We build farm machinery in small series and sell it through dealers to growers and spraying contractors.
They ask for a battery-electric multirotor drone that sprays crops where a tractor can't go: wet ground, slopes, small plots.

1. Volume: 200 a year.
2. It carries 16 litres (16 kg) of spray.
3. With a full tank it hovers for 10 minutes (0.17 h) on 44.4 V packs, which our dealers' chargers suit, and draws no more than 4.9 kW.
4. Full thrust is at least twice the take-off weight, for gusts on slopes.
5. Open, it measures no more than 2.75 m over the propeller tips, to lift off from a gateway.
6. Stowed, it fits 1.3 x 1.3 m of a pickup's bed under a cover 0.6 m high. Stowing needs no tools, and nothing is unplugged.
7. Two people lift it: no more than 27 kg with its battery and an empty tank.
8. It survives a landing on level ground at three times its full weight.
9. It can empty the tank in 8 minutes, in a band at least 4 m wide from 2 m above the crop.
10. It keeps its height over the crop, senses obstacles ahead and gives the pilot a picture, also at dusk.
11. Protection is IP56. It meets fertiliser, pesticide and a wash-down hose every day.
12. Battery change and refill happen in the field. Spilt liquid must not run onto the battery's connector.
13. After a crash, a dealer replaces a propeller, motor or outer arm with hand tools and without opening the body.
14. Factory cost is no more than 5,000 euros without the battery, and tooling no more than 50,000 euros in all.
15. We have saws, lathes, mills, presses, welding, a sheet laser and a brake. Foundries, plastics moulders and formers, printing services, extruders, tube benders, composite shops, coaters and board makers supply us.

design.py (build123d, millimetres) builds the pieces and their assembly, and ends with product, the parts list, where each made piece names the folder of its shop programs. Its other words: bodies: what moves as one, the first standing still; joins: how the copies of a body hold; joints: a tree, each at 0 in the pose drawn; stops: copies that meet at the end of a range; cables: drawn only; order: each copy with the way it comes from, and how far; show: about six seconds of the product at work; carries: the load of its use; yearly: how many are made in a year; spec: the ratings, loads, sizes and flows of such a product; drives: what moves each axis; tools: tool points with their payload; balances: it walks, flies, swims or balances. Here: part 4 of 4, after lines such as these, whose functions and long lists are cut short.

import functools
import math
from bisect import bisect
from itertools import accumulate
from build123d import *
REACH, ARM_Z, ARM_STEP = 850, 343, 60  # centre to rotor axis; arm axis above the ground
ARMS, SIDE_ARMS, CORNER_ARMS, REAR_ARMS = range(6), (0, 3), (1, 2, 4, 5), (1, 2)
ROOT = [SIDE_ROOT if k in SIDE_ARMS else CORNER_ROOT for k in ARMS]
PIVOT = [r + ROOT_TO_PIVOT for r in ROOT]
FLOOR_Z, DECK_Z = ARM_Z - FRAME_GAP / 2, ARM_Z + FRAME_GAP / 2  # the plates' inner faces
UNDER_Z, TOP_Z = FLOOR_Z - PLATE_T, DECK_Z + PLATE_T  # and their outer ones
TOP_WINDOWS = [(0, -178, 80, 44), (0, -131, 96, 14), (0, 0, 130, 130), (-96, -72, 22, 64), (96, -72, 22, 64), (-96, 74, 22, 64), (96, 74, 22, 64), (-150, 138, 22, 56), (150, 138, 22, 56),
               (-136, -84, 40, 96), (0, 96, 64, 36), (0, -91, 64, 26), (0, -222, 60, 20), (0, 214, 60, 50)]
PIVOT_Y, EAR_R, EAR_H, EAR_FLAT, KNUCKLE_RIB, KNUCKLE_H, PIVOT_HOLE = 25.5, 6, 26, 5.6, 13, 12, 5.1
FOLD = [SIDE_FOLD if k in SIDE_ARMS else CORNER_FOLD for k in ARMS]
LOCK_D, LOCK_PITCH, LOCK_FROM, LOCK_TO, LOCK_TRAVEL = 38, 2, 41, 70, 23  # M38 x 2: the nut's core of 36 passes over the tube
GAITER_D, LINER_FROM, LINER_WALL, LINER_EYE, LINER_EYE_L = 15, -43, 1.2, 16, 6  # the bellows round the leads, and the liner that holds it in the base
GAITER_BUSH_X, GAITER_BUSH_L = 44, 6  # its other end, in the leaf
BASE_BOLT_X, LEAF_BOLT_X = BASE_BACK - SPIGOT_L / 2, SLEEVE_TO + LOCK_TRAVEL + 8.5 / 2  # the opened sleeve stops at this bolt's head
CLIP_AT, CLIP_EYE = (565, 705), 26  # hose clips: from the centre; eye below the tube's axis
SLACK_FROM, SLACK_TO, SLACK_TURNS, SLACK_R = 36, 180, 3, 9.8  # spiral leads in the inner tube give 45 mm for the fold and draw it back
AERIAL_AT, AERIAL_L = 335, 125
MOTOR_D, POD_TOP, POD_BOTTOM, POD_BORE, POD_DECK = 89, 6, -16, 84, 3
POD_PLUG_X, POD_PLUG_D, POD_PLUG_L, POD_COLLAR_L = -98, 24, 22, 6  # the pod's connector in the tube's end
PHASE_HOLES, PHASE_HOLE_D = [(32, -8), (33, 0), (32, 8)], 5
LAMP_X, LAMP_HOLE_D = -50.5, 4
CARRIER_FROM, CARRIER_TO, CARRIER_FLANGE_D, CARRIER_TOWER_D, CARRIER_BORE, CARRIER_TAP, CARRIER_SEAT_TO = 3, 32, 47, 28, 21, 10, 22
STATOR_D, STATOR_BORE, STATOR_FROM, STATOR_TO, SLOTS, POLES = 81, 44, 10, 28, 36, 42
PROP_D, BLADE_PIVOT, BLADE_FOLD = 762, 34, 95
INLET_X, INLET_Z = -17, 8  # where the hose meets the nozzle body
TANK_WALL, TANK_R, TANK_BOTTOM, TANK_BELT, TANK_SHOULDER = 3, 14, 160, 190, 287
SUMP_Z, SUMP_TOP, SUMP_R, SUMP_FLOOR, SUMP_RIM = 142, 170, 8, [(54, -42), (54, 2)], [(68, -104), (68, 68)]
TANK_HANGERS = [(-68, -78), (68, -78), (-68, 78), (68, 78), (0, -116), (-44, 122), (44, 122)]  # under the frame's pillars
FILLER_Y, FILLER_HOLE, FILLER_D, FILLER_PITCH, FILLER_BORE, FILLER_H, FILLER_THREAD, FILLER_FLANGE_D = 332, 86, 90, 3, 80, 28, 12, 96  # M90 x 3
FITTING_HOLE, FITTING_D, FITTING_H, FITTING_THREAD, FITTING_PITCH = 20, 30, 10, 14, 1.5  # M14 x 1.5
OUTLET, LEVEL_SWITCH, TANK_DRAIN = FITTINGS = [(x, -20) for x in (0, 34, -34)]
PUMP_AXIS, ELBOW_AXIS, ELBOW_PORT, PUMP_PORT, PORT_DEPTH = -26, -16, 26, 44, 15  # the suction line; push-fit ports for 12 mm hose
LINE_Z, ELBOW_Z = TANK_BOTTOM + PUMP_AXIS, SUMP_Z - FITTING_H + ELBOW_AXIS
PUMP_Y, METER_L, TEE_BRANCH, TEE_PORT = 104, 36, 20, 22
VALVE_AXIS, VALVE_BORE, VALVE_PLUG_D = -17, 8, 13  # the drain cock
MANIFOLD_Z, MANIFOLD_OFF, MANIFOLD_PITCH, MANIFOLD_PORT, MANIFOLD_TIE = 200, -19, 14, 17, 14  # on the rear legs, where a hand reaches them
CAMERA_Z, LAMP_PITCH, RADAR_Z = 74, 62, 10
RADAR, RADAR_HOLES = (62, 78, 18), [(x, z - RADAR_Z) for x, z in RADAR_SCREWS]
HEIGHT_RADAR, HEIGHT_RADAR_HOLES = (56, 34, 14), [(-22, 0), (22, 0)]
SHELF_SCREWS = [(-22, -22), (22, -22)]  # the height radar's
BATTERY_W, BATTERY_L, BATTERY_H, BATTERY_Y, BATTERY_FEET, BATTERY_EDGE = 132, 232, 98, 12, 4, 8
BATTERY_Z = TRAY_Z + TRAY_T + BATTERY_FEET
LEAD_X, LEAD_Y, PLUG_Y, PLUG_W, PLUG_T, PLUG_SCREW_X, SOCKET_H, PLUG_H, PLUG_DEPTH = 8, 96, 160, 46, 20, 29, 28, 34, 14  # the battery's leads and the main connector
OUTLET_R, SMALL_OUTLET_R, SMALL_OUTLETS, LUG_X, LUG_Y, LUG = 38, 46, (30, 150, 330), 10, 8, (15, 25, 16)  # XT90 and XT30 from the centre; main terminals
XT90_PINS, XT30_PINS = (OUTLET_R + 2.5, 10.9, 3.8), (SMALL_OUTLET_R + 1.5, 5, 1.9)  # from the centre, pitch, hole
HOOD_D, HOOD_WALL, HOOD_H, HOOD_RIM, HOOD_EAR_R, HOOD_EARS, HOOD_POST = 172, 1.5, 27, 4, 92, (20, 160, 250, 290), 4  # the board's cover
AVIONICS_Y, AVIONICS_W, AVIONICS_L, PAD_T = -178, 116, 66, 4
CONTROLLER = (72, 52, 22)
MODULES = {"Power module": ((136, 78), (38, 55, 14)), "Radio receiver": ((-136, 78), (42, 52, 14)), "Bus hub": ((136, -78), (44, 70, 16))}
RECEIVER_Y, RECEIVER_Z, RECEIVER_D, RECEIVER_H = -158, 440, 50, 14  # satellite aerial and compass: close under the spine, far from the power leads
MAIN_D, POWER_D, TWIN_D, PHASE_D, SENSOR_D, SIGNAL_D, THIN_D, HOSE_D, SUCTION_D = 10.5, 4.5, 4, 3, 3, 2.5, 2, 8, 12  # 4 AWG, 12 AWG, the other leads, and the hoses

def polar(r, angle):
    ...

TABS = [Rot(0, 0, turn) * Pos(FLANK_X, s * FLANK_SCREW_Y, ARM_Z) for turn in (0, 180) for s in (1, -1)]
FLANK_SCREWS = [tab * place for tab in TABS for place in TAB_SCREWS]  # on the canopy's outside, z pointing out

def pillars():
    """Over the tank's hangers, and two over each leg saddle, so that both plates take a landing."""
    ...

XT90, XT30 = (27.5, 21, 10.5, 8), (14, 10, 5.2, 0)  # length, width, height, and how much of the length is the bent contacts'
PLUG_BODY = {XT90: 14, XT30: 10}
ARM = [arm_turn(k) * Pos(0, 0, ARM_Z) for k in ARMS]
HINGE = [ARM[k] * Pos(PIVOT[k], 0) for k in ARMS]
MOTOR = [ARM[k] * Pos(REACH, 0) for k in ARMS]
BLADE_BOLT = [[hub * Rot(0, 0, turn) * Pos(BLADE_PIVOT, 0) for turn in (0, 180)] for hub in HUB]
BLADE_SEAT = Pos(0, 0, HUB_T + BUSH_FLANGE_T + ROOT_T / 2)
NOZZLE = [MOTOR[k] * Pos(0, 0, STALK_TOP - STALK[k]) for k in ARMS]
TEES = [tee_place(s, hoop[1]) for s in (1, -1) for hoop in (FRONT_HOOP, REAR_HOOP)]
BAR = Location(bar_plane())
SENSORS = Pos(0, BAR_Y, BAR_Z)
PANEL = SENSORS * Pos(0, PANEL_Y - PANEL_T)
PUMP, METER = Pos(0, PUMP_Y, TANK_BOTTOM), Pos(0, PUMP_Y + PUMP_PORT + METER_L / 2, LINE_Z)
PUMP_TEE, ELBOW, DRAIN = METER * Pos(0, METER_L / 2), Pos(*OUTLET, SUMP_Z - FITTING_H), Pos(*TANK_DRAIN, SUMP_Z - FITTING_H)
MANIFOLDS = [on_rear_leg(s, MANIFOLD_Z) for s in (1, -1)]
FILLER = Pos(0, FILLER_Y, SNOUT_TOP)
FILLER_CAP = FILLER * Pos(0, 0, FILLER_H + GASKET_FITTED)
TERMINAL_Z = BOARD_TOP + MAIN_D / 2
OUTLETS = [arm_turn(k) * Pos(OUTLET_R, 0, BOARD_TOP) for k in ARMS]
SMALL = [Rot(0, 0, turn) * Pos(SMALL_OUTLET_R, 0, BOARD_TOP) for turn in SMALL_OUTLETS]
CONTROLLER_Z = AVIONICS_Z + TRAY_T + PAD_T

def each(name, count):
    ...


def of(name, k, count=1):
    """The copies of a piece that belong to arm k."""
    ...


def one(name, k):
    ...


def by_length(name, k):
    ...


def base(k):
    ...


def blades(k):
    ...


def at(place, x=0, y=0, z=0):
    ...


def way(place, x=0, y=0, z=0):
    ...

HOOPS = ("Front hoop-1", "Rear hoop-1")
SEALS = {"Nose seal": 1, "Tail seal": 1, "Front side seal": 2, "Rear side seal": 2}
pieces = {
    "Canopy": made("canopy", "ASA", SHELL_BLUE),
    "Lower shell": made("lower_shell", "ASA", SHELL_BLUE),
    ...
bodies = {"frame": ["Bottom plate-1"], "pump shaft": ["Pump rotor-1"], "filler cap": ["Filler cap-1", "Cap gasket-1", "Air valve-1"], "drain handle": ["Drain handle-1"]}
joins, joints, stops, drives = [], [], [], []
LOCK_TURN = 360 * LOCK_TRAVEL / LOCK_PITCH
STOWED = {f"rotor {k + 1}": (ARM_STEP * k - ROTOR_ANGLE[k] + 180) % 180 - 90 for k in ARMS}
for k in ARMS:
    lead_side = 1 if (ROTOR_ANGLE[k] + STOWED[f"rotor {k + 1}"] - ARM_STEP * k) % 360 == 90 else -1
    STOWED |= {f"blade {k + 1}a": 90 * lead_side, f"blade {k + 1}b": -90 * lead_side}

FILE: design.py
for k in ARMS:
    n, outer_tube = k + 1, by_length("outer tube", k)
    bodies[f"arm {n}"] = [outer_tube, by_length("stalk", k), *of("Hose clip", k, 2), of("Cross bolt", k, 2)[1], of("Cross nut", k, 2)[1], *of("Bearing outer ring", k, 2), *of("Lead grommet", k, 3),
                          *[one(name, k) for name in ("Hinge leaf", "Lock O-ring", "Bellows bush", "Pod socket", "Pod plug", "Motor mount", "Mount dowel", "Clamp cap", "Pod cover", "Cable bush",
                                                      "Speed controller", "Position lamp", "Stator carrier", "Bearing spring", "Stator core", "Stator winding", "Stalk nut", "Nozzle body",
                                                      "Nozzle inlet", "Nozzle cap")],
                          *of("Pivot washer", k, 2), *[copy for name in ("Clamp screw", "Cover screw", "Motor screw") for copy in of(name, k, 4)]]
    bodies[f"sleeve {n}"] = [one("Lock sleeve", k)]
    bodies[f"rotor {n}"] = [*[one(name, k) for name in ("Bell cap", "Magnet ring", "Motor shaft", "Bearing spacer", "Shaft washer", "Shaft screw", "Propeller hub", "Hub strap")],
                            *of("Bearing inner ring", k, 2), *of("Hub screw", k, 4), *of("Blade bolt", k, 2), *of("Blade nut", k, 2)]
    joins += [[one("Inner tube", k), one("Arm socket", k), "glue"], [one("Inner tube", k), base(k), "glue"], [outer_tube, one("Hinge leaf", k), "glue"],
              [one("Arm grommet", k), one("Inner tube", k), "press"], [one("Motor mount", k), outer_tube, "clamp"], [one("Clamp cap", k), outer_tube, "clamp"],
              [one("Stator core", k), one("Stator carrier", k), "glue"], [one("Magnet ring", k), one("Bell cap", k), "glue"], [one("Motor shaft", k), one("Bell cap", k), "press"],
              [one("Cable bush", k), one("Motor mount", k), "press"], *[[eye, one("Motor mount", k), "press"] for eye in of("Lead grommet", k, 3)],
              [one("Speed controller", k), one("Pod cover", k), "glue"], [one("Position lamp", k), one("Motor mount", k), "glue"],
              [one("Motor outlet", k), "Distribution board-1", "solder"], [one("Motor fuse", k), "Distribution board-1", "solder"], [one("Motor plug", k), one("Motor outlet", k), "press"],
              *[[clip, outer_tube, "clamp"] for clip in of("Hose clip", k, 2)], [of("Bearing outer ring", k, 2)[0], one("Stator carrier", k), "press"],
              *[[pin, one("Arm socket", k), "press"] for pin in of("Socket dowel", k, 4)], [one("Mount dowel", k), one("Motor mount", k), "press"],
              *[[washer, one("Hinge leaf", k), "glue"] for washer in of("Pivot washer", k, 2)], [one("Bellows bush", k), one("Hinge leaf", k), "press"],
              [one("Pod socket", k), outer_tube, "press"], [one("Pod plug", k), one("Pod socket", k), "press"], [one("Motor lead grommet", k), "Board hood-1", "glue"]]
    joins += [[copy, one(host, k), "glue"] for name, count, host in (("Shaft screw", 1, "Motor shaft"), ("Hub screw", 4, "Bell cap"), ("Motor screw", 4, "Stator carrier"), ("Clamp screw", 4, "Motor mount"))
              for copy in of(name, k, count)]
    # The arms fold one after another: the next one is swung aside before this one goes home. The sleeve holds an arm open, and the O-ring the sleeve;
    # folded, it is held by the bronze washers, which the pivot nut sets to 4 N m of friction
    after = {f"lock {n}": LOCK_TURN, f"lock {n % 6 + 1}": LOCK_TURN, **STOWED, f"fold {n % 6 + 1}": 80}
    joints += [
        {"name": f"fold {n}", "type": "hinge", "on": "frame", "moves": f"arm {n}", "at": at(HINGE[k], 0, PIVOT_Y), "axis": [0, 0, 1], "range": [0, FOLD[k]], "after": after,
         "holds_by": [one("Lock sleeve", k), base(k)]},
        {"name": f"lock {n}", "type": "screw", "on": f"arm {n}", "moves": f"sleeve {n}", "at": at(HINGE[k], LOCK_FROM), "axis": way(HINGE[k], 1), "pitch": LOCK_PITCH, "range": [0, LOCK_TURN],
         "holds_by": [one("Lock O-ring", k), one("Lock sleeve", k)]},
        {"name": f"rotor {n}", "type": "hinge", "on": f"arm {n}", "moves": f"rotor {n}", "at": at(MOTOR[k], 0, 0, (CARRIER_FROM + CARRIER_TO) / 2), "axis": [0, 0, 1]},
    ]
    stops += [{"joint": f"fold {n}", "at": FOLD[k], "between": [one("Hinge leaf", k), base(k)]},
              {"joint": f"lock {n}", "at": LOCK_TURN, "between": [one("Lock sleeve", k), of("Cross bolt", k, 2)[1]]}]
    # With its blades twisted by the load, a propeller lifts 64 N at 2,500 rpm and 2.4 N m, and 147 N at 4,000 rpm and 5.9 N m; the motor gives 0.095 N m an ampere
    drives += [{"joint": f"rotor {n}", "by": [one("Stator core", k), one("Magnet ring", k)], "rated": 3.4, "peak": 6.2, "speed": 24000}]
    for i, name in enumerate((f"blade {n}a", f"blade {n}b")):
        bushes = of("Blade bush", 2 * k + i, 2)
        bodies[name] = [blades(k)[i], *bushes]
        joins += [[bush, blades(k)[i], "press"] for bush in bushes]
        joints += [{"name": name, "type": "hinge", "on": f"rotor {n}", "moves": name, "at": at(BLADE_BOLT[k][i] * BLADE_SEAT), "axis": [0, 0, 1], "range": [-BLADE_FOLD, BLADE_FOLD],
                    "holds_by": [bushes[1], one("Hub strap", k)]}]
        stops += [{"joint": name, "at": end, "between": [blades(k)[i], one("Propeller hub", k)]} for end in (-BLADE_FOLD, BLADE_FOLD)]

joints += [{"name": "pump", "type": "hinge", "on": "frame", "moves": "pump shaft", "at": at(PUMP, -50, 0, PUMP_AXIS), "axis": [1, 0, 0]},
           {"name": "filler", "type": "screw", "on": "frame", "moves": "filler cap", "at": at(FILLER_CAP), "axis": [0, 0, 1], "pitch": FILLER_PITCH, "range": [0, 1800], "comes_out": True},
           {"name": "drain", "type": "hinge", "on": "frame", "moves": "drain handle", "at": at(DRAIN, 0, 0, VALVE_AXIS), "axis": [1, 0, 0], "range": [0, 90], "holds_by": ["Drain cock-1", "Drain handle-1"]}]
drives += [{"joint": "pump", "by": ["Pump-1", "Pump rotor-1"], "rated": 0.15, "peak": 0.3, "speed": 18000}]
# The standoffs are clinched and the knurled inserts of pump and tabs set hot
for name, count, host, how in (("Shell standoff", 6, "Bottom plate", "press"), ("Board standoff", 4, "Bottom plate", "press"), ("Hood standoff", 4, "Bottom plate", "press"),
                               ("Frame pillar", len(pillars()), "Bottom plate", "press"), ("Canopy standoff", 6, "Top plate", "press"), ("Tray standoff", 4, "Top plate", "press"),
                               ("Hanger insert", len(TANK_HANGERS), "Tank", "stake"), ("Tank insert", 4, "Tank", "press"), ("Filler neck", 1, "Tank", "weld"), ("Tank fitting", 3, "Tank", "weld"),
                               ("Cap gasket", 1, "Filler cap", "press"), ("Flow meter", 1, "Pump", "press"), ("Pump tee", 1, "Flow meter", "press"), ("Manifold tie", 4, "Rear hoop", "tie"),
                               ("Main plug", 1, "Main socket", "press"), ("Accessory outlet", 3, "Distribution board", "solder"), ("Main terminal", 2, "Distribution board", "solder"),
                               ("Hood gasket", 1, "Bottom plate", "glue"), ("Accessory lead grommet", 3, "Board hood", "glue"), ("Main lead grommet", 1, "Board hood", "glue"),
                               ("Battery strap", 4, "Battery tray", "tie"), ("Battery strap", 4, "Battery", "tie"), ("Damping pad", 1, "Avionics tray", "glue"),
                               ("Flight controller", 1, "Damping pad", "glue"), ("Satellite receiver", 1, "Receiver stand", "glue"),
                               ("Air valve", 1, "Filler cap", "press"), ("Canopy buffer", 6, "Canopy", "press"), ("Well gasket", 1, "Top plate", "glue"), ("Seam tab", 4, "Lower shell", "glue"),
                               *[(name, count, "Lower shell", "glue") for name, count in SEALS.items()], *[(module, 1, "Top plate", "glue") for module in MODULES]):
    joins += [[copy, f"{host}-1", how] for copy in each(name, count)]
joins += [[one("Battery strap", i), one("Strap buckle", i // 2), "sew"] for i in range(4)] + [[one("Manifold tie", i), one("Manifold", i // 2), "tie"] for i in range(4)]
joins += [[one("Accessory plug", i), one("Accessory outlet", i), "press"] for i in range(3)] + [[one("Skid plug", i), one("Skid", i // 2), "press"] for i in range(4)]
joins += [[one("Saddle liner", i), one("Hoop saddle", i), "glue"] for i in range(4)] + [[one("Tab insert", i), one("Seam tab", i // 2), "press"] for i in range(8)]
joins += [[one("Hoop spring pin", i), host, "press"] for i in range(4) for host in (one("Hoop saddle", i), HOOPS[i // 2])]
joins += [[one("Aerial", i), one("Inner tube", k), "clamp"] for i, k in enumerate(REAR_ARMS)]

# ---- Order of assembly
ABOVE, BELOW, FRONT, BACK = [0, 0, 1], [0, 0, -1], [0, -1, 0], [0, 1, 0]


def put(copies, source=None, travel=20, **more):
    return {"put": [copies] if isinstance(copies, str) else copies, **({"from": source, "travel": travel} if source else {}), **more}


def group(name, *steps):
    return {"group": name, "steps": list(steps)}


def arm_steps(k):
    """The harness is threaded through liner, bellows and bush while the hinge is open at both ends; then its contacts snap into the pod's socket."""
    n, out, back, side, other = k + 1, way(ARM[k], 1), way(ARM[k], -1), way(ARM[k], 0, 1), way(ARM[k], 0, -1)
    washers, dowels = of("Pivot washer", k, 2), of("Socket dowel", k, 4)
    return [group(f"leaf {n}", put(one("Hinge leaf", k)), put(washers[0], BELOW, 8), put(washers[1], ABOVE, 8), put(one("Lock O-ring", k), out, 80), put(one("Bellows bush", k), out, 70)),
            group(f"socket {n}", put(one("Arm socket", k)), put(dowels[:2], BELOW, 10), put(dowels[2:], ABOVE, 10)),
            group(f"arm {n}", put(base(k)), put(one("Fold liner", k), back, 60), put(f"@leaf {n}", out, 45), put(one("Pivot bolt", k), ABOVE, 40),
                  put(one("Pivot nut", k), BELOW, 12), put(one("Lock sleeve", k), out, 100), put(by_length("outer tube", k), out, 45), put(one("Inner tube", k), back, 45),
                  put(of("Cross bolt", k, 2), ABOVE, 50), put(of("Cross nut", k, 2), BELOW, 15), put(of("Hose clip", k, 2), out, 235), put(one("Pod socket", k), out, 60),
                  *([put(one("Aerial", REAR_ARMS.index(k)), back, 180)] if k in REAR_ARMS else []), put(one("Arm grommet", k), back, 125),
                  put(f"@socket {n}", back, 55), put(one("Socket bolt", k), other, 55), put(one("Socket nut", k), side, 15)),
            put(f"@arm {n}", ABOVE, 60), put(of("Bottom screw", k, 4), BELOW, 12)]


def motor_steps(k):
    n, outer, inner = k + 1, of("Bearing outer ring", k, 2), of("Bearing inner ring", k, 2)
    return [group(f"bell {n}", put(one("Bell cap", k)), put(one("Motor shaft", k), ABOVE, 40), put(one("Magnet ring", k), BELOW, 35)),
            group(f"motor {n}", put(one("Stator carrier", k)), put([outer[0], inner[0]], BELOW, 10), put(one("Bearing spacer", k), ABOVE, 30), put(one("Bearing spring", k), ABOVE, 10),
                  put([outer[1], inner[1]], ABOVE, 10), put([one("Stator core", k), one("Stator winding", k)], ABOVE, 30), put(f"@bell {n}", ABOVE, 35), put(one("Shaft washer", k), BELOW, 5), put(one("Shaft screw", k), BELOW, 15)),
            group(f"cover {n}", put(one("Pod cover", k)), put(one("Speed controller", k), ABOVE, 10)),
            group(f"pod {n}", put(one("Motor mount", k)), put(one("Mount dowel", k), BELOW, 10), put(one("Cable bush", k), way(ARM[k], -1), 65), put(of("Lead grommet", k, 3), ABOVE, 8),
                  put(f"@motor {n}", ABOVE, 15), put(of("Motor screw", k, 4), BELOW, 35), put(one("Position lamp", k), BELOW, 10),
                  put(f"@cover {n}", BELOW, 20), put(of("Cover screw", k, 4), BELOW, 12)),
            put(one("Pod plug", k), way(ARM[k], 1), 50), put(f"@pod {n}", BELOW, 60), put(one("Clamp cap", k), ABOVE, 25), put(of("Clamp screw", k, 4), ABOVE, 20),
            group(f"nozzle {n}", put(by_length("stalk", k)), put(one("Stalk nut", k), ABOVE, 22), put([one(name, k) for name in ("Nozzle body", "Nozzle inlet", "Nozzle cap")], BELOW, 12)),
            put(f"@nozzle {n}", BELOW, 18)]


def propeller_steps(k):
    n, bushes = k + 1, of("Blade bush", k, 4)
    return [*[group(f"blade {n}{ab}", put(blade), put(lower, BELOW, 8), put(upper, ABOVE, 8)) for ab, blade, lower, upper in zip("ab", blades(k), bushes[0::2], bushes[1::2])],
            group(f"propeller {n}", put(one("Propeller hub", k)), put(of("Blade bolt", k, 2), BELOW, 36), put(f"@blade {n}a", ABOVE, 30), put(f"@blade {n}b", ABOVE, 30),
                  put(one("Hub strap", k), ABOVE, 15), put(of("Blade nut", k, 2), ABOVE, 12)),
            put(f"@propeller {n}", ABOVE, 15), put(of("Hub screw", k, 4), ABOVE, 30)]


def hoop_steps(i):
    """A vice squeezes each liner until the holes line up, and the pin is driven in on the bench."""
    saddles = (2 * i, 2 * i + 1)
    return [*[group(f"saddle {k + 1}", put(one("Hoop saddle", k)), put(one("Saddle liner", k), ABOVE, 25)) for k in saddles],
            group(f"hoop {i + 1}", put(HOOPS[i]), *[put(f"@saddle {k + 1}", BELOW, 30) for k in saddles], put(of("Hoop spring pin", i, 2), FRONT, 40)),
            put(f"@hoop {i + 1}", BELOW, 40), put(of("Saddle screw", i, 4), ABOVE, 60)]


def skid_steps(i):
    tees, place = of("Skid tee", i, 2), TEES[2 * i]
    bolts, nuts = of("Tee bolt", i, 4), of("Tee nut", i, 4)
    return [group(f"skid {i + 1}", put(one("Skid", i)), put(tees[0], FRONT, 55), put(tees[1], BACK, 60), put(bolts[0::2], way(place, 1), 40), put(nuts[0::2], way(place, -1), 12),
                  put(of("Skid plug", i, 2)[0], FRONT, 15), put(of("Skid plug", i, 2)[1], BACK, 15)),
            put(f"@skid {i + 1}", way(place, 0, 0, -1), 40), put(bolts[1::2], way(place, 1), 40), put(nuts[1::2], way(place, -1), 12)]


bar_bolts, bar_nuts, sensor_screws = each("Bar bolt", 6), each("Bar nut", 6), each("Sensor screw", 6)
order = [
    put("Bottom plate-1"), put(each("Shell standoff", 6), ABOVE, 25), put([*each("Board standoff", 4), *each("Hood standoff", 4)], BELOW, 12),
    put(each("Frame pillar", len(pillars())), ABOVE, 10), put("Hood gasket-1", ABOVE, 50),
    # The bottom screws get their 2 N m once all six arms stand, with the top plate laid over the upper dowels as a gauge and then lifted off
    *[step for k in ARMS for step in arm_steps(k)],
    put("Lower shell-1", BELOW, 70), put(each("Shell washer", 6), BELOW, 5), put(each("Shell screw", 6), BELOW, 12),
    put([copy for name, count in SEALS.items() for copy in each(name, count)], ABOVE, 30),
    *[step for i, place in enumerate(TABS) for step in (group(f"tab {i + 1}", put(one("Seam tab", i)), put(of("Tab insert", i, 2), way(FLANK_SCREWS[2 * i], 0, 0, 1), 8)),
                                                        put(f"@tab {i + 1}", path=[[3 * v for v in way(place, -1)], [0, 0, 50]]))],
    group("board", put("Distribution board-1"), put([*each("Motor outlet", 6), *each("Accessory outlet", 3), *each("Main terminal", 2), *each("Motor fuse", 6)], ABOVE, 10)),
    put("@board", ABOVE, 50), put(each("Board screw", 4), ABOVE, 20),
    *[put(one("Motor plug", k), way(OUTLETS[k], 1), 10) for k in ARMS], *[put(one("Accessory plug", i), way(place, 1), 10) for i, place in enumerate(SMALL)],
    group("hood", put("Board hood-1"), put([*each("Motor lead grommet", 6), *each("Accessory lead grommet", 3), "Main lead grommet-1"], BELOW, 25)),
    put("@hood", ABOVE, 50), put(each("Hood screw", 4), ABOVE, 30),
    group("deck", put("Top plate-1"), put([*each("Canopy standoff", 6), *each("Tray standoff", 4)], BELOW, 12), put("Main socket-1", ABOVE, 10), put(each("Main socket screw", 2), BELOW, 12)),
    put("@deck", ABOVE, 20), put(each("Top screw", 24), ABOVE, 12),
    *hoop_steps(0), *hoop_steps(1),
    group("tank", put("Tank-1"), put("Filler neck-1", ABOVE, 10), put(each("Tank fitting", 3), BELOW, 10), put(each("Hanger insert", len(TANK_HANGERS)), ABOVE, 20),
          put(each("Tank insert", 4), BELOW, 12), put(["Drain cock-1", "Drain handle-1"], BELOW, 15), put("Outlet elbow-1", BELOW, 15), put("Level switch-1", BELOW, 35),
          put(["Pump-1", "Pump rotor-1"], BELOW, 10), put(each("Foot washer", 4), BELOW, 55), put(each("Foot screw", 4), BELOW, 55), put("Flow meter-1", BACK, 20), put("Pump tee-1", BACK, 20)),
    put("@tank", BELOW, 420), put(each("Tank bolt", len(TANK_HANGERS)), ABOVE, 65), put("Well gasket-1", ABOVE, 40),
    *[put(one("Manifold", i), way(place, 0, -1), 15) for i, place in enumerate(MANIFOLDS)], put(each("Manifold tie", 4), in_place="tied"),
    group("sensors", put("Sensor mount-1"), put(["Camera-1", *each("Lamp lens", 2)], FRONT, 10), put("Forward radar-1", FRONT, 10), put(sensor_screws[:4], BACK, 12),
          put("Height radar-1", BELOW, 10), put(sensor_screws[4:], ABOVE, 12)),
    group("cross bar", put("Cross bar-1"), put("@sensors", [1, 0, 0], 210), put(bar_bolts[4:], way(BAR, 0, 0, 1), 37), put(bar_nuts[4:], path=[[11.5 * v for v in way(BAR, 0, 0, -1)], [0, 40, 0]]),
          put("Bar fork-1", [1, 0, 0], 35), put("Bar fork-2", [-1, 0, 0], 35), put(bar_bolts[:2], way(BAR, 0, -1), 40), put(bar_nuts[:2], way(BAR, 0, 1), 12)),
    put("@cross bar", way(BAR, 0, 0, -1), 70), put(bar_bolts[2:4], way(BAR, 0, -1), 40), put(bar_nuts[2:4], way(BAR, 0, 1), 10),
    *skid_steps(0), *skid_steps(1),
    put("Avionics tray-1", ABOVE, 10), put(each("Tray screw", 2), ABOVE, 12), put("Damping pad-1", ABOVE, 10), put(["Flight controller-1", *[f"{module}-1" for module in MODULES]], ABOVE, 20),
    put("Receiver stand-1", ABOVE, 30), put(each("Stand screw", 2), ABOVE, 35), put("Satellite receiver-1", ABOVE, 10),
    *[step for k in ARMS for step in motor_steps(k)],
    group("canopy", put("Canopy-1"), put(each("Canopy buffer", 6), BELOW, 15)),
    put("@canopy", ABOVE, 120), put("Battery tray-1", ABOVE, 120), put(each("Canopy washer", 2), ABOVE, 10), put(each("Canopy screw", 6), ABOVE, 15),
    *[put(of("Flank screw", i, 4), way(FLANK_SCREWS[4 * i], 0, 0, 1), 10) for i in range(2)],
    put("Strainer-1", ABOVE, 60), group("cap", put("Filler cap-1"), put("Cap gasket-1", BELOW, 20), put("Air valve-1", ABOVE, 10)), put("@cap", ABOVE, 25),
    put("Battery-1", ABOVE, 120), put(each("Battery strap", 4), in_place="threaded"), put(each("Strap buckle", 2), ABOVE, 15), put("Main plug-1", ABOVE, 20),
    *[step for k in ARMS for step in propeller_steps(k)],
]


# ---- Cables and hoses. In the frame the leads lie in braided sleeve, tied to pillars and window edges


def on(body, place, *points):
    return [(body, (place * Pos(*point)).position) for point in points]


def fixed(*points, side=1):
    return [("frame", Vector(side * x, y, z)) for x, y, z in points]


def lead(d, finish, corners):
    """Straight runs from corner to corner, with the widest bends that fit between them."""
    points = [point for body, point in corners]
    runs = [b - a for a, b in zip(points, points[1:])]
    turns = [0, *[math.tan(math.radians(a.get_angle(b)) / 2) for a, b in zip(runs, runs[1:])], 0]
    widest = [run.length / max(a + b, 1e-6) for run, a, b in zip(runs, turns, turns[1:])]
    through = [(*corners[0], runs[0])]
    for i, (body, point) in enumerate(corners[1:], 1):
        come, go = runs[i - 1].normalized(), runs[min(i, len(runs) - 1)].normalized()
        short = turns[i] * min(10 * d, *widest[i - 1:i + 1])
        bend = [(point - come * short, come), (point + go * short, go)]
        if turns[i] > 0.3:
            bend.insert(1, (point + (go - come).normalized() * short * (math.hypot(1, turns[i]) - 1) / turns[i], come + go))
        for spot, heading in bend:
            if (spot - through[-1][1]).length > 0.5:
                through.append((body, spot, heading))
    return {"d": d, "finish": finish, "through": [[body, [round(v, 2) for v in spot], [round(v, 4) for v in heading.normalized()]] for body, spot, heading in through]}


# Rails
#   44.4 V, 110 A in hover, 165 A at the drives' rating and 400 A for seconds at their peak: battery (550 A at 25 C, behind a 250 A slow fuse), 250 A plug (450 A for 30 s), 4 AWG pair, distribution board (410 A).
#       Pulling the plug cuts every drive; the radio's stop command disarms them, and a speed controller stops when its signal is lost.
#   5 V 5 A: power module, on the first XT30 outlet.      12 V 4 A: the bus hub's converter, on the third. Each XT30 outlet has a 5 A fuse.
# Loads
#   Rotor motors: an 80 A speed controller in each pod, by its 80 A pod plug and a 12 AWG pair on a 90 A XT90 outlet with its own 80 A fuse (18 A in hover, 67 A for seconds); three phase leads
#       to the winding; throttle through the same pod plug from a motor output of the flight controller; the position lamp on the speed controller's 5 V.
#   Pump: its own controller, on the second XT30 outlet (2 A); speed from the flight controller's pump output.
#   Flow meter and level switch: 5 V inputs of the flight controller.      Radio and satellite receivers: its 5 V serial ports.
#   Camera with lamps and both radars: 12 V and CAN from the bus hub; the camera's video goes to the radio receiver, and that to both aerials.
RED, DARK, GREY, HOSE = "red rubber", "black rubber", "dark grey rubber", "clear"
PLUG_TOP, LEAD_Z = TOP_Z + SOCKET_H + PLUG_H, BATTERY_Z + BATTERY_H + 5
LOOP_Z = LEAD_Z + (PLUG_Y - LEAD_Y) / 2
SLOT_Y, PORTS_Y, PORTS_X = TOP_WINDOWS[1][1], AVIONICS_Y + CONTROLLER[1] / 2, CONTROLLER[0] / 2  # the flight controller's ports: behind and at each side
LOW_PORT, MID_PORT, HIGH_PORT = (CONTROLLER_Z + z for z in (6, 11, 17))

MODULE_Z, GAP_Z = TOP_Z + 8, TANK_SHOULDER + 5.5  # the modules' ports; between tank and lower shell
SLOPE_Z = GAP_Z + 16  # along the slope of the tank's roof
XT90_END, XT30_END = (XT90[0] + PLUG_BODY[XT90], XT90[2] / 2), (XT30[0] + PLUG_BODY[XT30], 0, XT30[2] / 2)
CONTROLLER_X = 25  # a speed controller's terminals
# An arm's leads: the angle in the tube at the root and beside the cross bolts, then y and z in the bellows and in the pod
PLUS, MINUS, THROTTLE = (-104, -14, (1.2, -2.3), (-3.2, -8.3)), (-76, 14, (1.2, 2.3), (3.2, -8.3)), (52, 38, (-2.2, 3.4), (0, -5.4))


def along_arm(k, start, end, bundled):
    """From the root of the arm, in a spiral through the inner tube, and through the fold's bellows to the pod's socket."""
    count, beside = 6 * SLACK_TURNS, polar(SLACK_R, end)
    coil = [(ROOT[k] + SLACK_FROM + (SLACK_TO - SLACK_FROM) * i / count, *polar(SLACK_R, start + (end + 360 * SLACK_TURNS - start) * i / count)) for i in range(count + 1)]
    return (on("frame", ARM[k], (ROOT[k] + 6, *polar(SLACK_R, start)), *coil) + on("frame", HINGE[k], (BASE_BOLT_X + 4, *beside), (-LINER_EYE_L - 10, *bundled), (-LINER_EYE_L, *bundled))
            + on(f"arm {k + 1}", HINGE[k], (GAITER_BUSH_X, *bundled), (GAITER_BUSH_X + 16, *bundled), (LEAF_BOLT_X - 12, *beside), (LEAF_BOLT_X + 20, *beside))
            + on(f"arm {k + 1}", MOTOR[k], (POD_PLUG_X - POD_PLUG_L - 30, *bundled), (POD_PLUG_X - POD_PLUG_L, *bundled)))


def from_port(x, z, down_to):
    """From the back of the flight controller down through the top plate."""
    return fixed((x, PORTS_Y, z), (x, SLOT_Y, z), (x, SLOT_Y, down_to))


def over_tank_front(x):
    return fixed((x, -165, 325), (x, -165, GAP_Z), (x, -202, GAP_Z), (x, -226, TANK_BELT - 6))


def from_sensors(i, side=1):
    """Over the tank's shoulder and up through both plates."""
    z, y = SLOPE_Z - 4 * i, -96 + 8 * i
    return fixed((15 + 4 * i, -228, GAP_Z - 24), (15 + 4 * i, -218, GAP_Z), (15 + 4 * i, -186 - 4 * i, GAP_Z), (116, -178, z), (116, y, z), (101, y, ARM_Z), (101, y, MODULE_Z + 2), side=side)


cables = []
for s, colour in ((1, RED), (-1, DARK)):
    cables += [lead(MAIN_D, colour, fixed((LEAD_X, LEAD_Y, LEAD_Z), (LEAD_X, LEAD_Y, LOOP_Z), (LEAD_X, PLUG_Y, LOOP_Z), (LEAD_X, PLUG_Y, PLUG_TOP), side=s)),
               lead(MAIN_D, colour, fixed((LEAD_X, PLUG_Y, TOP_Z + 4), (LEAD_X, PLUG_Y, TERMINAL_Z), (LEAD_X, LUG_Y + LUG[1] / 2, TERMINAL_Z), side=s))]

THROTTLE_X = (21, 15, -15, -21, -28, 28)
for k in ARMS:
    arm, side, x = f"arm {k + 1}", math.copysign(1, THROTTLE_X[k]), THROTTLE_X[k]
    for s, colour, wire in ((-1, RED, PLUS), (1, DARK, MINUS)):  # as the XT90's contacts lie
        y = s * XT90_PINS[1] / 2
        cables += [lead(POWER_D, colour, on("frame", OUTLETS[k], (XT90_END[0], y, XT90_END[1]), (HOOD_D / 2 + 10 - OUTLET_R, y, XT90_END[1])) + along_arm(k, *wire[:3]))]
    cables += [lead(SIGNAL_D, GREY, from_port(x, HIGH_PORT, ARM_Z + 12) + fixed((x, SLOT_Y + 25, ARM_Z + 12), *[(x, 40, ARM_Z + 12)] * (k in REAR_ARMS))
                    + on("frame", ARM[k], (ROOT[k] - 35, 6, 12), (ROOT[k] - 15, 6, 12)) + along_arm(k, *THROTTLE[:3]))]
    # The bellows keeps the leads together, off the hinge's edges, and draws them straight as the arm opens
    cables += [lead(GAITER_D, DARK, on("frame", HINGE[k], (-LINER_EYE_L, 0, 0)) + on(arm, HINGE[k], (GAITER_BUSH_X, 0, 0)))]
    cables += [lead(d, colour, on(arm, MOTOR[k], (POD_PLUG_X + POD_PLUG_L, *wire[3]), (-CONTROLLER_X, *wire[3]))) for d, colour, wire in ((POWER_D, RED, PLUS), (POWER_D, DARK, MINUS), (SIGNAL_D, GREY, THROTTLE))]
    cables += [lead(PHASE_D, DARK, on(arm, MOTOR[k], (CONTROLLER_X, y, -9), (x, y, -1.5), (x, y, STATOR_FROM - 2.5))) for x, y in PHASE_HOLES]
    cables += [lead(THIN_D, GREY, on(arm, MOTOR[k], (-CONTROLLER_X, 0, -9.8), (LAMP_X, 0, -9.8), (LAMP_X, 0, POD_BOTTOM)))]

    # Its hose, in one length: from the manifold over the tank's shoulder, close under the arm and through two clips, and down beside the stalk
    off, manifold = 12 * side * (-1 if k in REAR_ARMS else 1), MANIFOLDS[side < 0]
    port = side * MANIFOLD_PITCH * (0 if k in SIDE_ARMS else 1 if k in REAR_ARMS else -1)
    start = on("frame", manifold, (port, MANIFOLD_OFF, MANIFOLD_PORT - 10), (port, MANIFOLD_OFF, MANIFOLD_PORT + 25))
    if k in SIDE_ARMS:
        start += fixed((122, 215, GAP_Z), (122, 185, GAP_Z), (136, 150, GAP_Z), (136, 70, GAP_Z), (190, 44, GAP_Z - 1), (214, 16, ARM_Z - CLIP_EYE), side=side)
    elif k in REAR_ARMS:
        start += on("frame", ARM[k], (312, 1.6 * off, -CLIP_EYE - 2))
    else:
        start += fixed((108, 220, GAP_Z), (108, 195, GAP_Z), (108, 145, SLOPE_Z), (108, 10, SLOPE_Z), (143, -50, GAP_Z), (143, -212, GAP_Z), side=side) + on("frame", ARM[k], (295, off, -CLIP_EYE))
    cables += [lead(HOSE_D, HOSE, start + on("frame", ARM[k], (PIVOT[k] - 50, off, -CLIP_EYE - 1))
                    + on(arm, ARM[k], (PIVOT[k] + 105, off, -CLIP_EYE - 1), (CLIP_AT[0] - 22, 0, -CLIP_EYE), (CLIP_AT[1] + 26, 0, -CLIP_EYE))
                    + on(arm, MOTOR[k], (LAMP_X - 20, 0, -31), (INLET_X, 0, -31), (INLET_X, 0, -58)) + on(arm, NOZZLE[k], (INLET_X, 0, INLET_Z)))]

suction_from, suction_to = OUTLET[1] + ELBOW_PORT, PUMP_Y - PUMP_PORT
cables += [lead(SUCTION_D, HOSE, fixed((0, suction_from - PORT_DEPTH, ELBOW_Z), (0, suction_from + 14, ELBOW_Z), (0, suction_to - 14, LINE_Z), (0, suction_to + PORT_DEPTH, LINE_Z)))]
for s, k, manifold in zip((1, -1), REAR_ARMS, MANIFOLDS):
    cables += [lead(HOSE_D, HOSE, on("frame", PUMP_TEE, (s * (TEE_PORT - 10), TEE_BRANCH, 0), (s * 60, TEE_BRANCH, 0)) + on("frame", manifold, (0, MANIFOLD_OFF, -80), (0, MANIFOLD_OFF, 10 - MANIFOLD_PORT))),
               lead(THIN_D, DARK, fixed((-115, 90 + 5 * s, MODULE_Z), (-102 + 3 * s, 90 + 5 * s, MODULE_Z), (-102 + 3 * s, 90 + 5 * s, DECK_Z - 4))
                    + fixed((140, 108, DECK_Z - 4), (140, 108, 306), (140, 190, 306), (140, 212, GAP_Z), side=s) + on("frame", ARM[k], (AERIAL_AT - 60, 8 * s, -50), (AERIAL_AT - 25, 0, -36), (AERIAL_AT - 6.5, 0, -36)))]

cables += [
    # power module, pump and bus hub
    lead(TWIN_D, DARK, on("frame", SMALL[0], XT30_END, (114 - SMALL_OUTLET_R, *XT30_END[1:])) + fixed((99, 57, MODULE_Z), (117, 57, MODULE_Z))),
    lead(TWIN_D, DARK, on("frame", SMALL[1], XT30_END, (130 - SMALL_OUTLET_R, *XT30_END[1:]))
         + fixed((-146, 122, GAP_Z), (-146, 160, GAP_Z), (-156, 187, GAP_Z), (-157, 188, 176), (-128, PUMP_Y, LINE_Z + 14), (-100, PUMP_Y, LINE_Z + 14))),
    lead(TWIN_D, DARK, on("frame", SMALL[2], XT30_END, (114 - SMALL_OUTLET_R, *XT30_END[1:])) + fixed((99, -57, MODULE_Z), (114, -57, MODULE_Z))),
    # the modules to the flight controller
    *[lead(SENSOR_D, GREY, fixed((128, y, MODULE_Z), (128, 25, MODULE_Z), (90, -20, MODULE_Z), (90, -135, MODULE_Z + 6), (62, -168, MID_PORT), (PORTS_X, -168, MID_PORT), side=s)) for s, y in ((1, 50.5), (-1, 52))],
    lead(SENSOR_D, GREY, fixed((136, -113, MODULE_Z - 2), (136, -132, MODULE_Z - 2), (70, -186, MID_PORT), (PORTS_X, -186, MID_PORT))),
    lead(SENSOR_D, GREY, fixed((0, RECEIVER_Y - 22, RECEIVER_Z), (0, RECEIVER_Y - 22, CONTROLLER_Z + CONTROLLER[2]))),
    # pump speed, flow meter and level switch
    lead(SIGNAL_D, GREY, from_port(-7, LOW_PORT, 352) + over_tank_front(-7) + fixed((-60, -100, 152), (-118, 60, 152), (-118, PUMP_Y - 14, LINE_Z), (-100, PUMP_Y - 14, LINE_Z))),
    lead(SIGNAL_D, GREY, from_port(0, LOW_PORT, 352) + over_tank_front(0) + fixed((60, -105, 152), (76, -50, 152), (76, 110, 152)) + on("frame", METER, (45, 0, 0), (METER_L / 2 - 1, 0, 0))),
    lead(SIGNAL_D, GREY, from_port(7, LOW_PORT, 352) + over_tank_front(7) + fixed((34, -115, 152), (34, -60, 104), (*LEVEL_SWITCH, 104), (*LEVEL_SWITCH, SUMP_Z - FITTING_H - 14))),
    # camera, forward radar and height radar to the bus hub; the video to the radio
    lead(SENSOR_D, DARK, on("frame", PANEL, (38, 0, CAMERA_Z), (38, 20, CAMERA_Z)) + from_sensors(0) + fixed((114, -96, MODULE_Z + 2))),
    lead(SENSOR_D, DARK, on("frame", PANEL, (RADAR[0] / 2, -8, 24), (41, -8, 24), (41, 16, 36)) + from_sensors(1) + fixed((114, -88, MODULE_Z + 2))),
    lead(SENSOR_D, DARK, on("frame", SENSORS, (HEIGHT_RADAR[0] / 2, SHELF_SCREWS[0][1], -36), (39, SHELF_SCREWS[0][1], -36), (36, -16, 20)) + from_sensors(2) + fixed((114, -80, MODULE_Z + 2))),
    lead(SENSOR_D, DARK, on("frame", PANEL, (-38, 0, CAMERA_Z), (-38, 20, CAMERA_Z)) + from_sensors(0, -1) + fixed((-101, -50, MODULE_Z + 8), (-98, 62, MODULE_Z + 6), (-115, 62, MODULE_Z))),
]
SPIN = {f"rotor {k + 1}": 1800 * (-1) ** k for k in ARMS}
product = {
    "name": "Six-rotor crop spraying drone, 16 litres",
    "yearly": 200,
    "pieces": pieces,
    "bodies": bodies,
    "joins": joins,
    "joints": joints,
    "stops": stops,
    "drives": drives,
    "tools": [{"on": "Tank-1", "at": [0, 0, (TANK_BOTTOM + TANK_SHOULDER) / 2], "payload_kg": 16}],
    "balances": True,
    "cables": cables,
    "order": order,
    "show": [
        {"move": {**SPIN, "pump": 1800}, "seconds": 3, "steady": True},
        {"move": {name: SPIN.get(name, 0) + angle for name, angle in STOWED.items()} | {f"lock {k + 1}": LOCK_TURN for k in ARMS}, "seconds": 1.2},
        {"move": {f"fold {k + 1}": FOLD[k] for k in ARMS}, "seconds": 1.8},
    ],
    "carries": [{"on": ["Tank-1"], "newtons": 160}],
    # The board and its plugs lie under a gasketed hood; the other electric units are potted, varnished or sealed, and body, pods and motors drain downward
    "spec": {"grams": 21100, "volts": 44.4, "watts": 4900, "ip": 56, "run_hours": 0.17,
             "loads": [{"on": "Motor mount-1", "newtons": 147, "way": ABOVE, "at": at(MOTOR[0], 0, 0, POD_TOP)}],  # a rotor's greatest thrust
             "flows": [{"of": "water", "bar": 0, "in": at(FILLER, 0, 0, FILLER_H - 10), "out": at(ELBOW, 0, 8, ELBOW_AXIS), "bore": 6},
                       {"of": "water", "bar": 0, "in": at(DRAIN, 0, 0, 5), "out": at(DRAIN, 0, 0, 2 * VALVE_AXIS - 3), "open": {"drain": 90}, "shut": {"drain": 0}, "bore": 6}]},
}
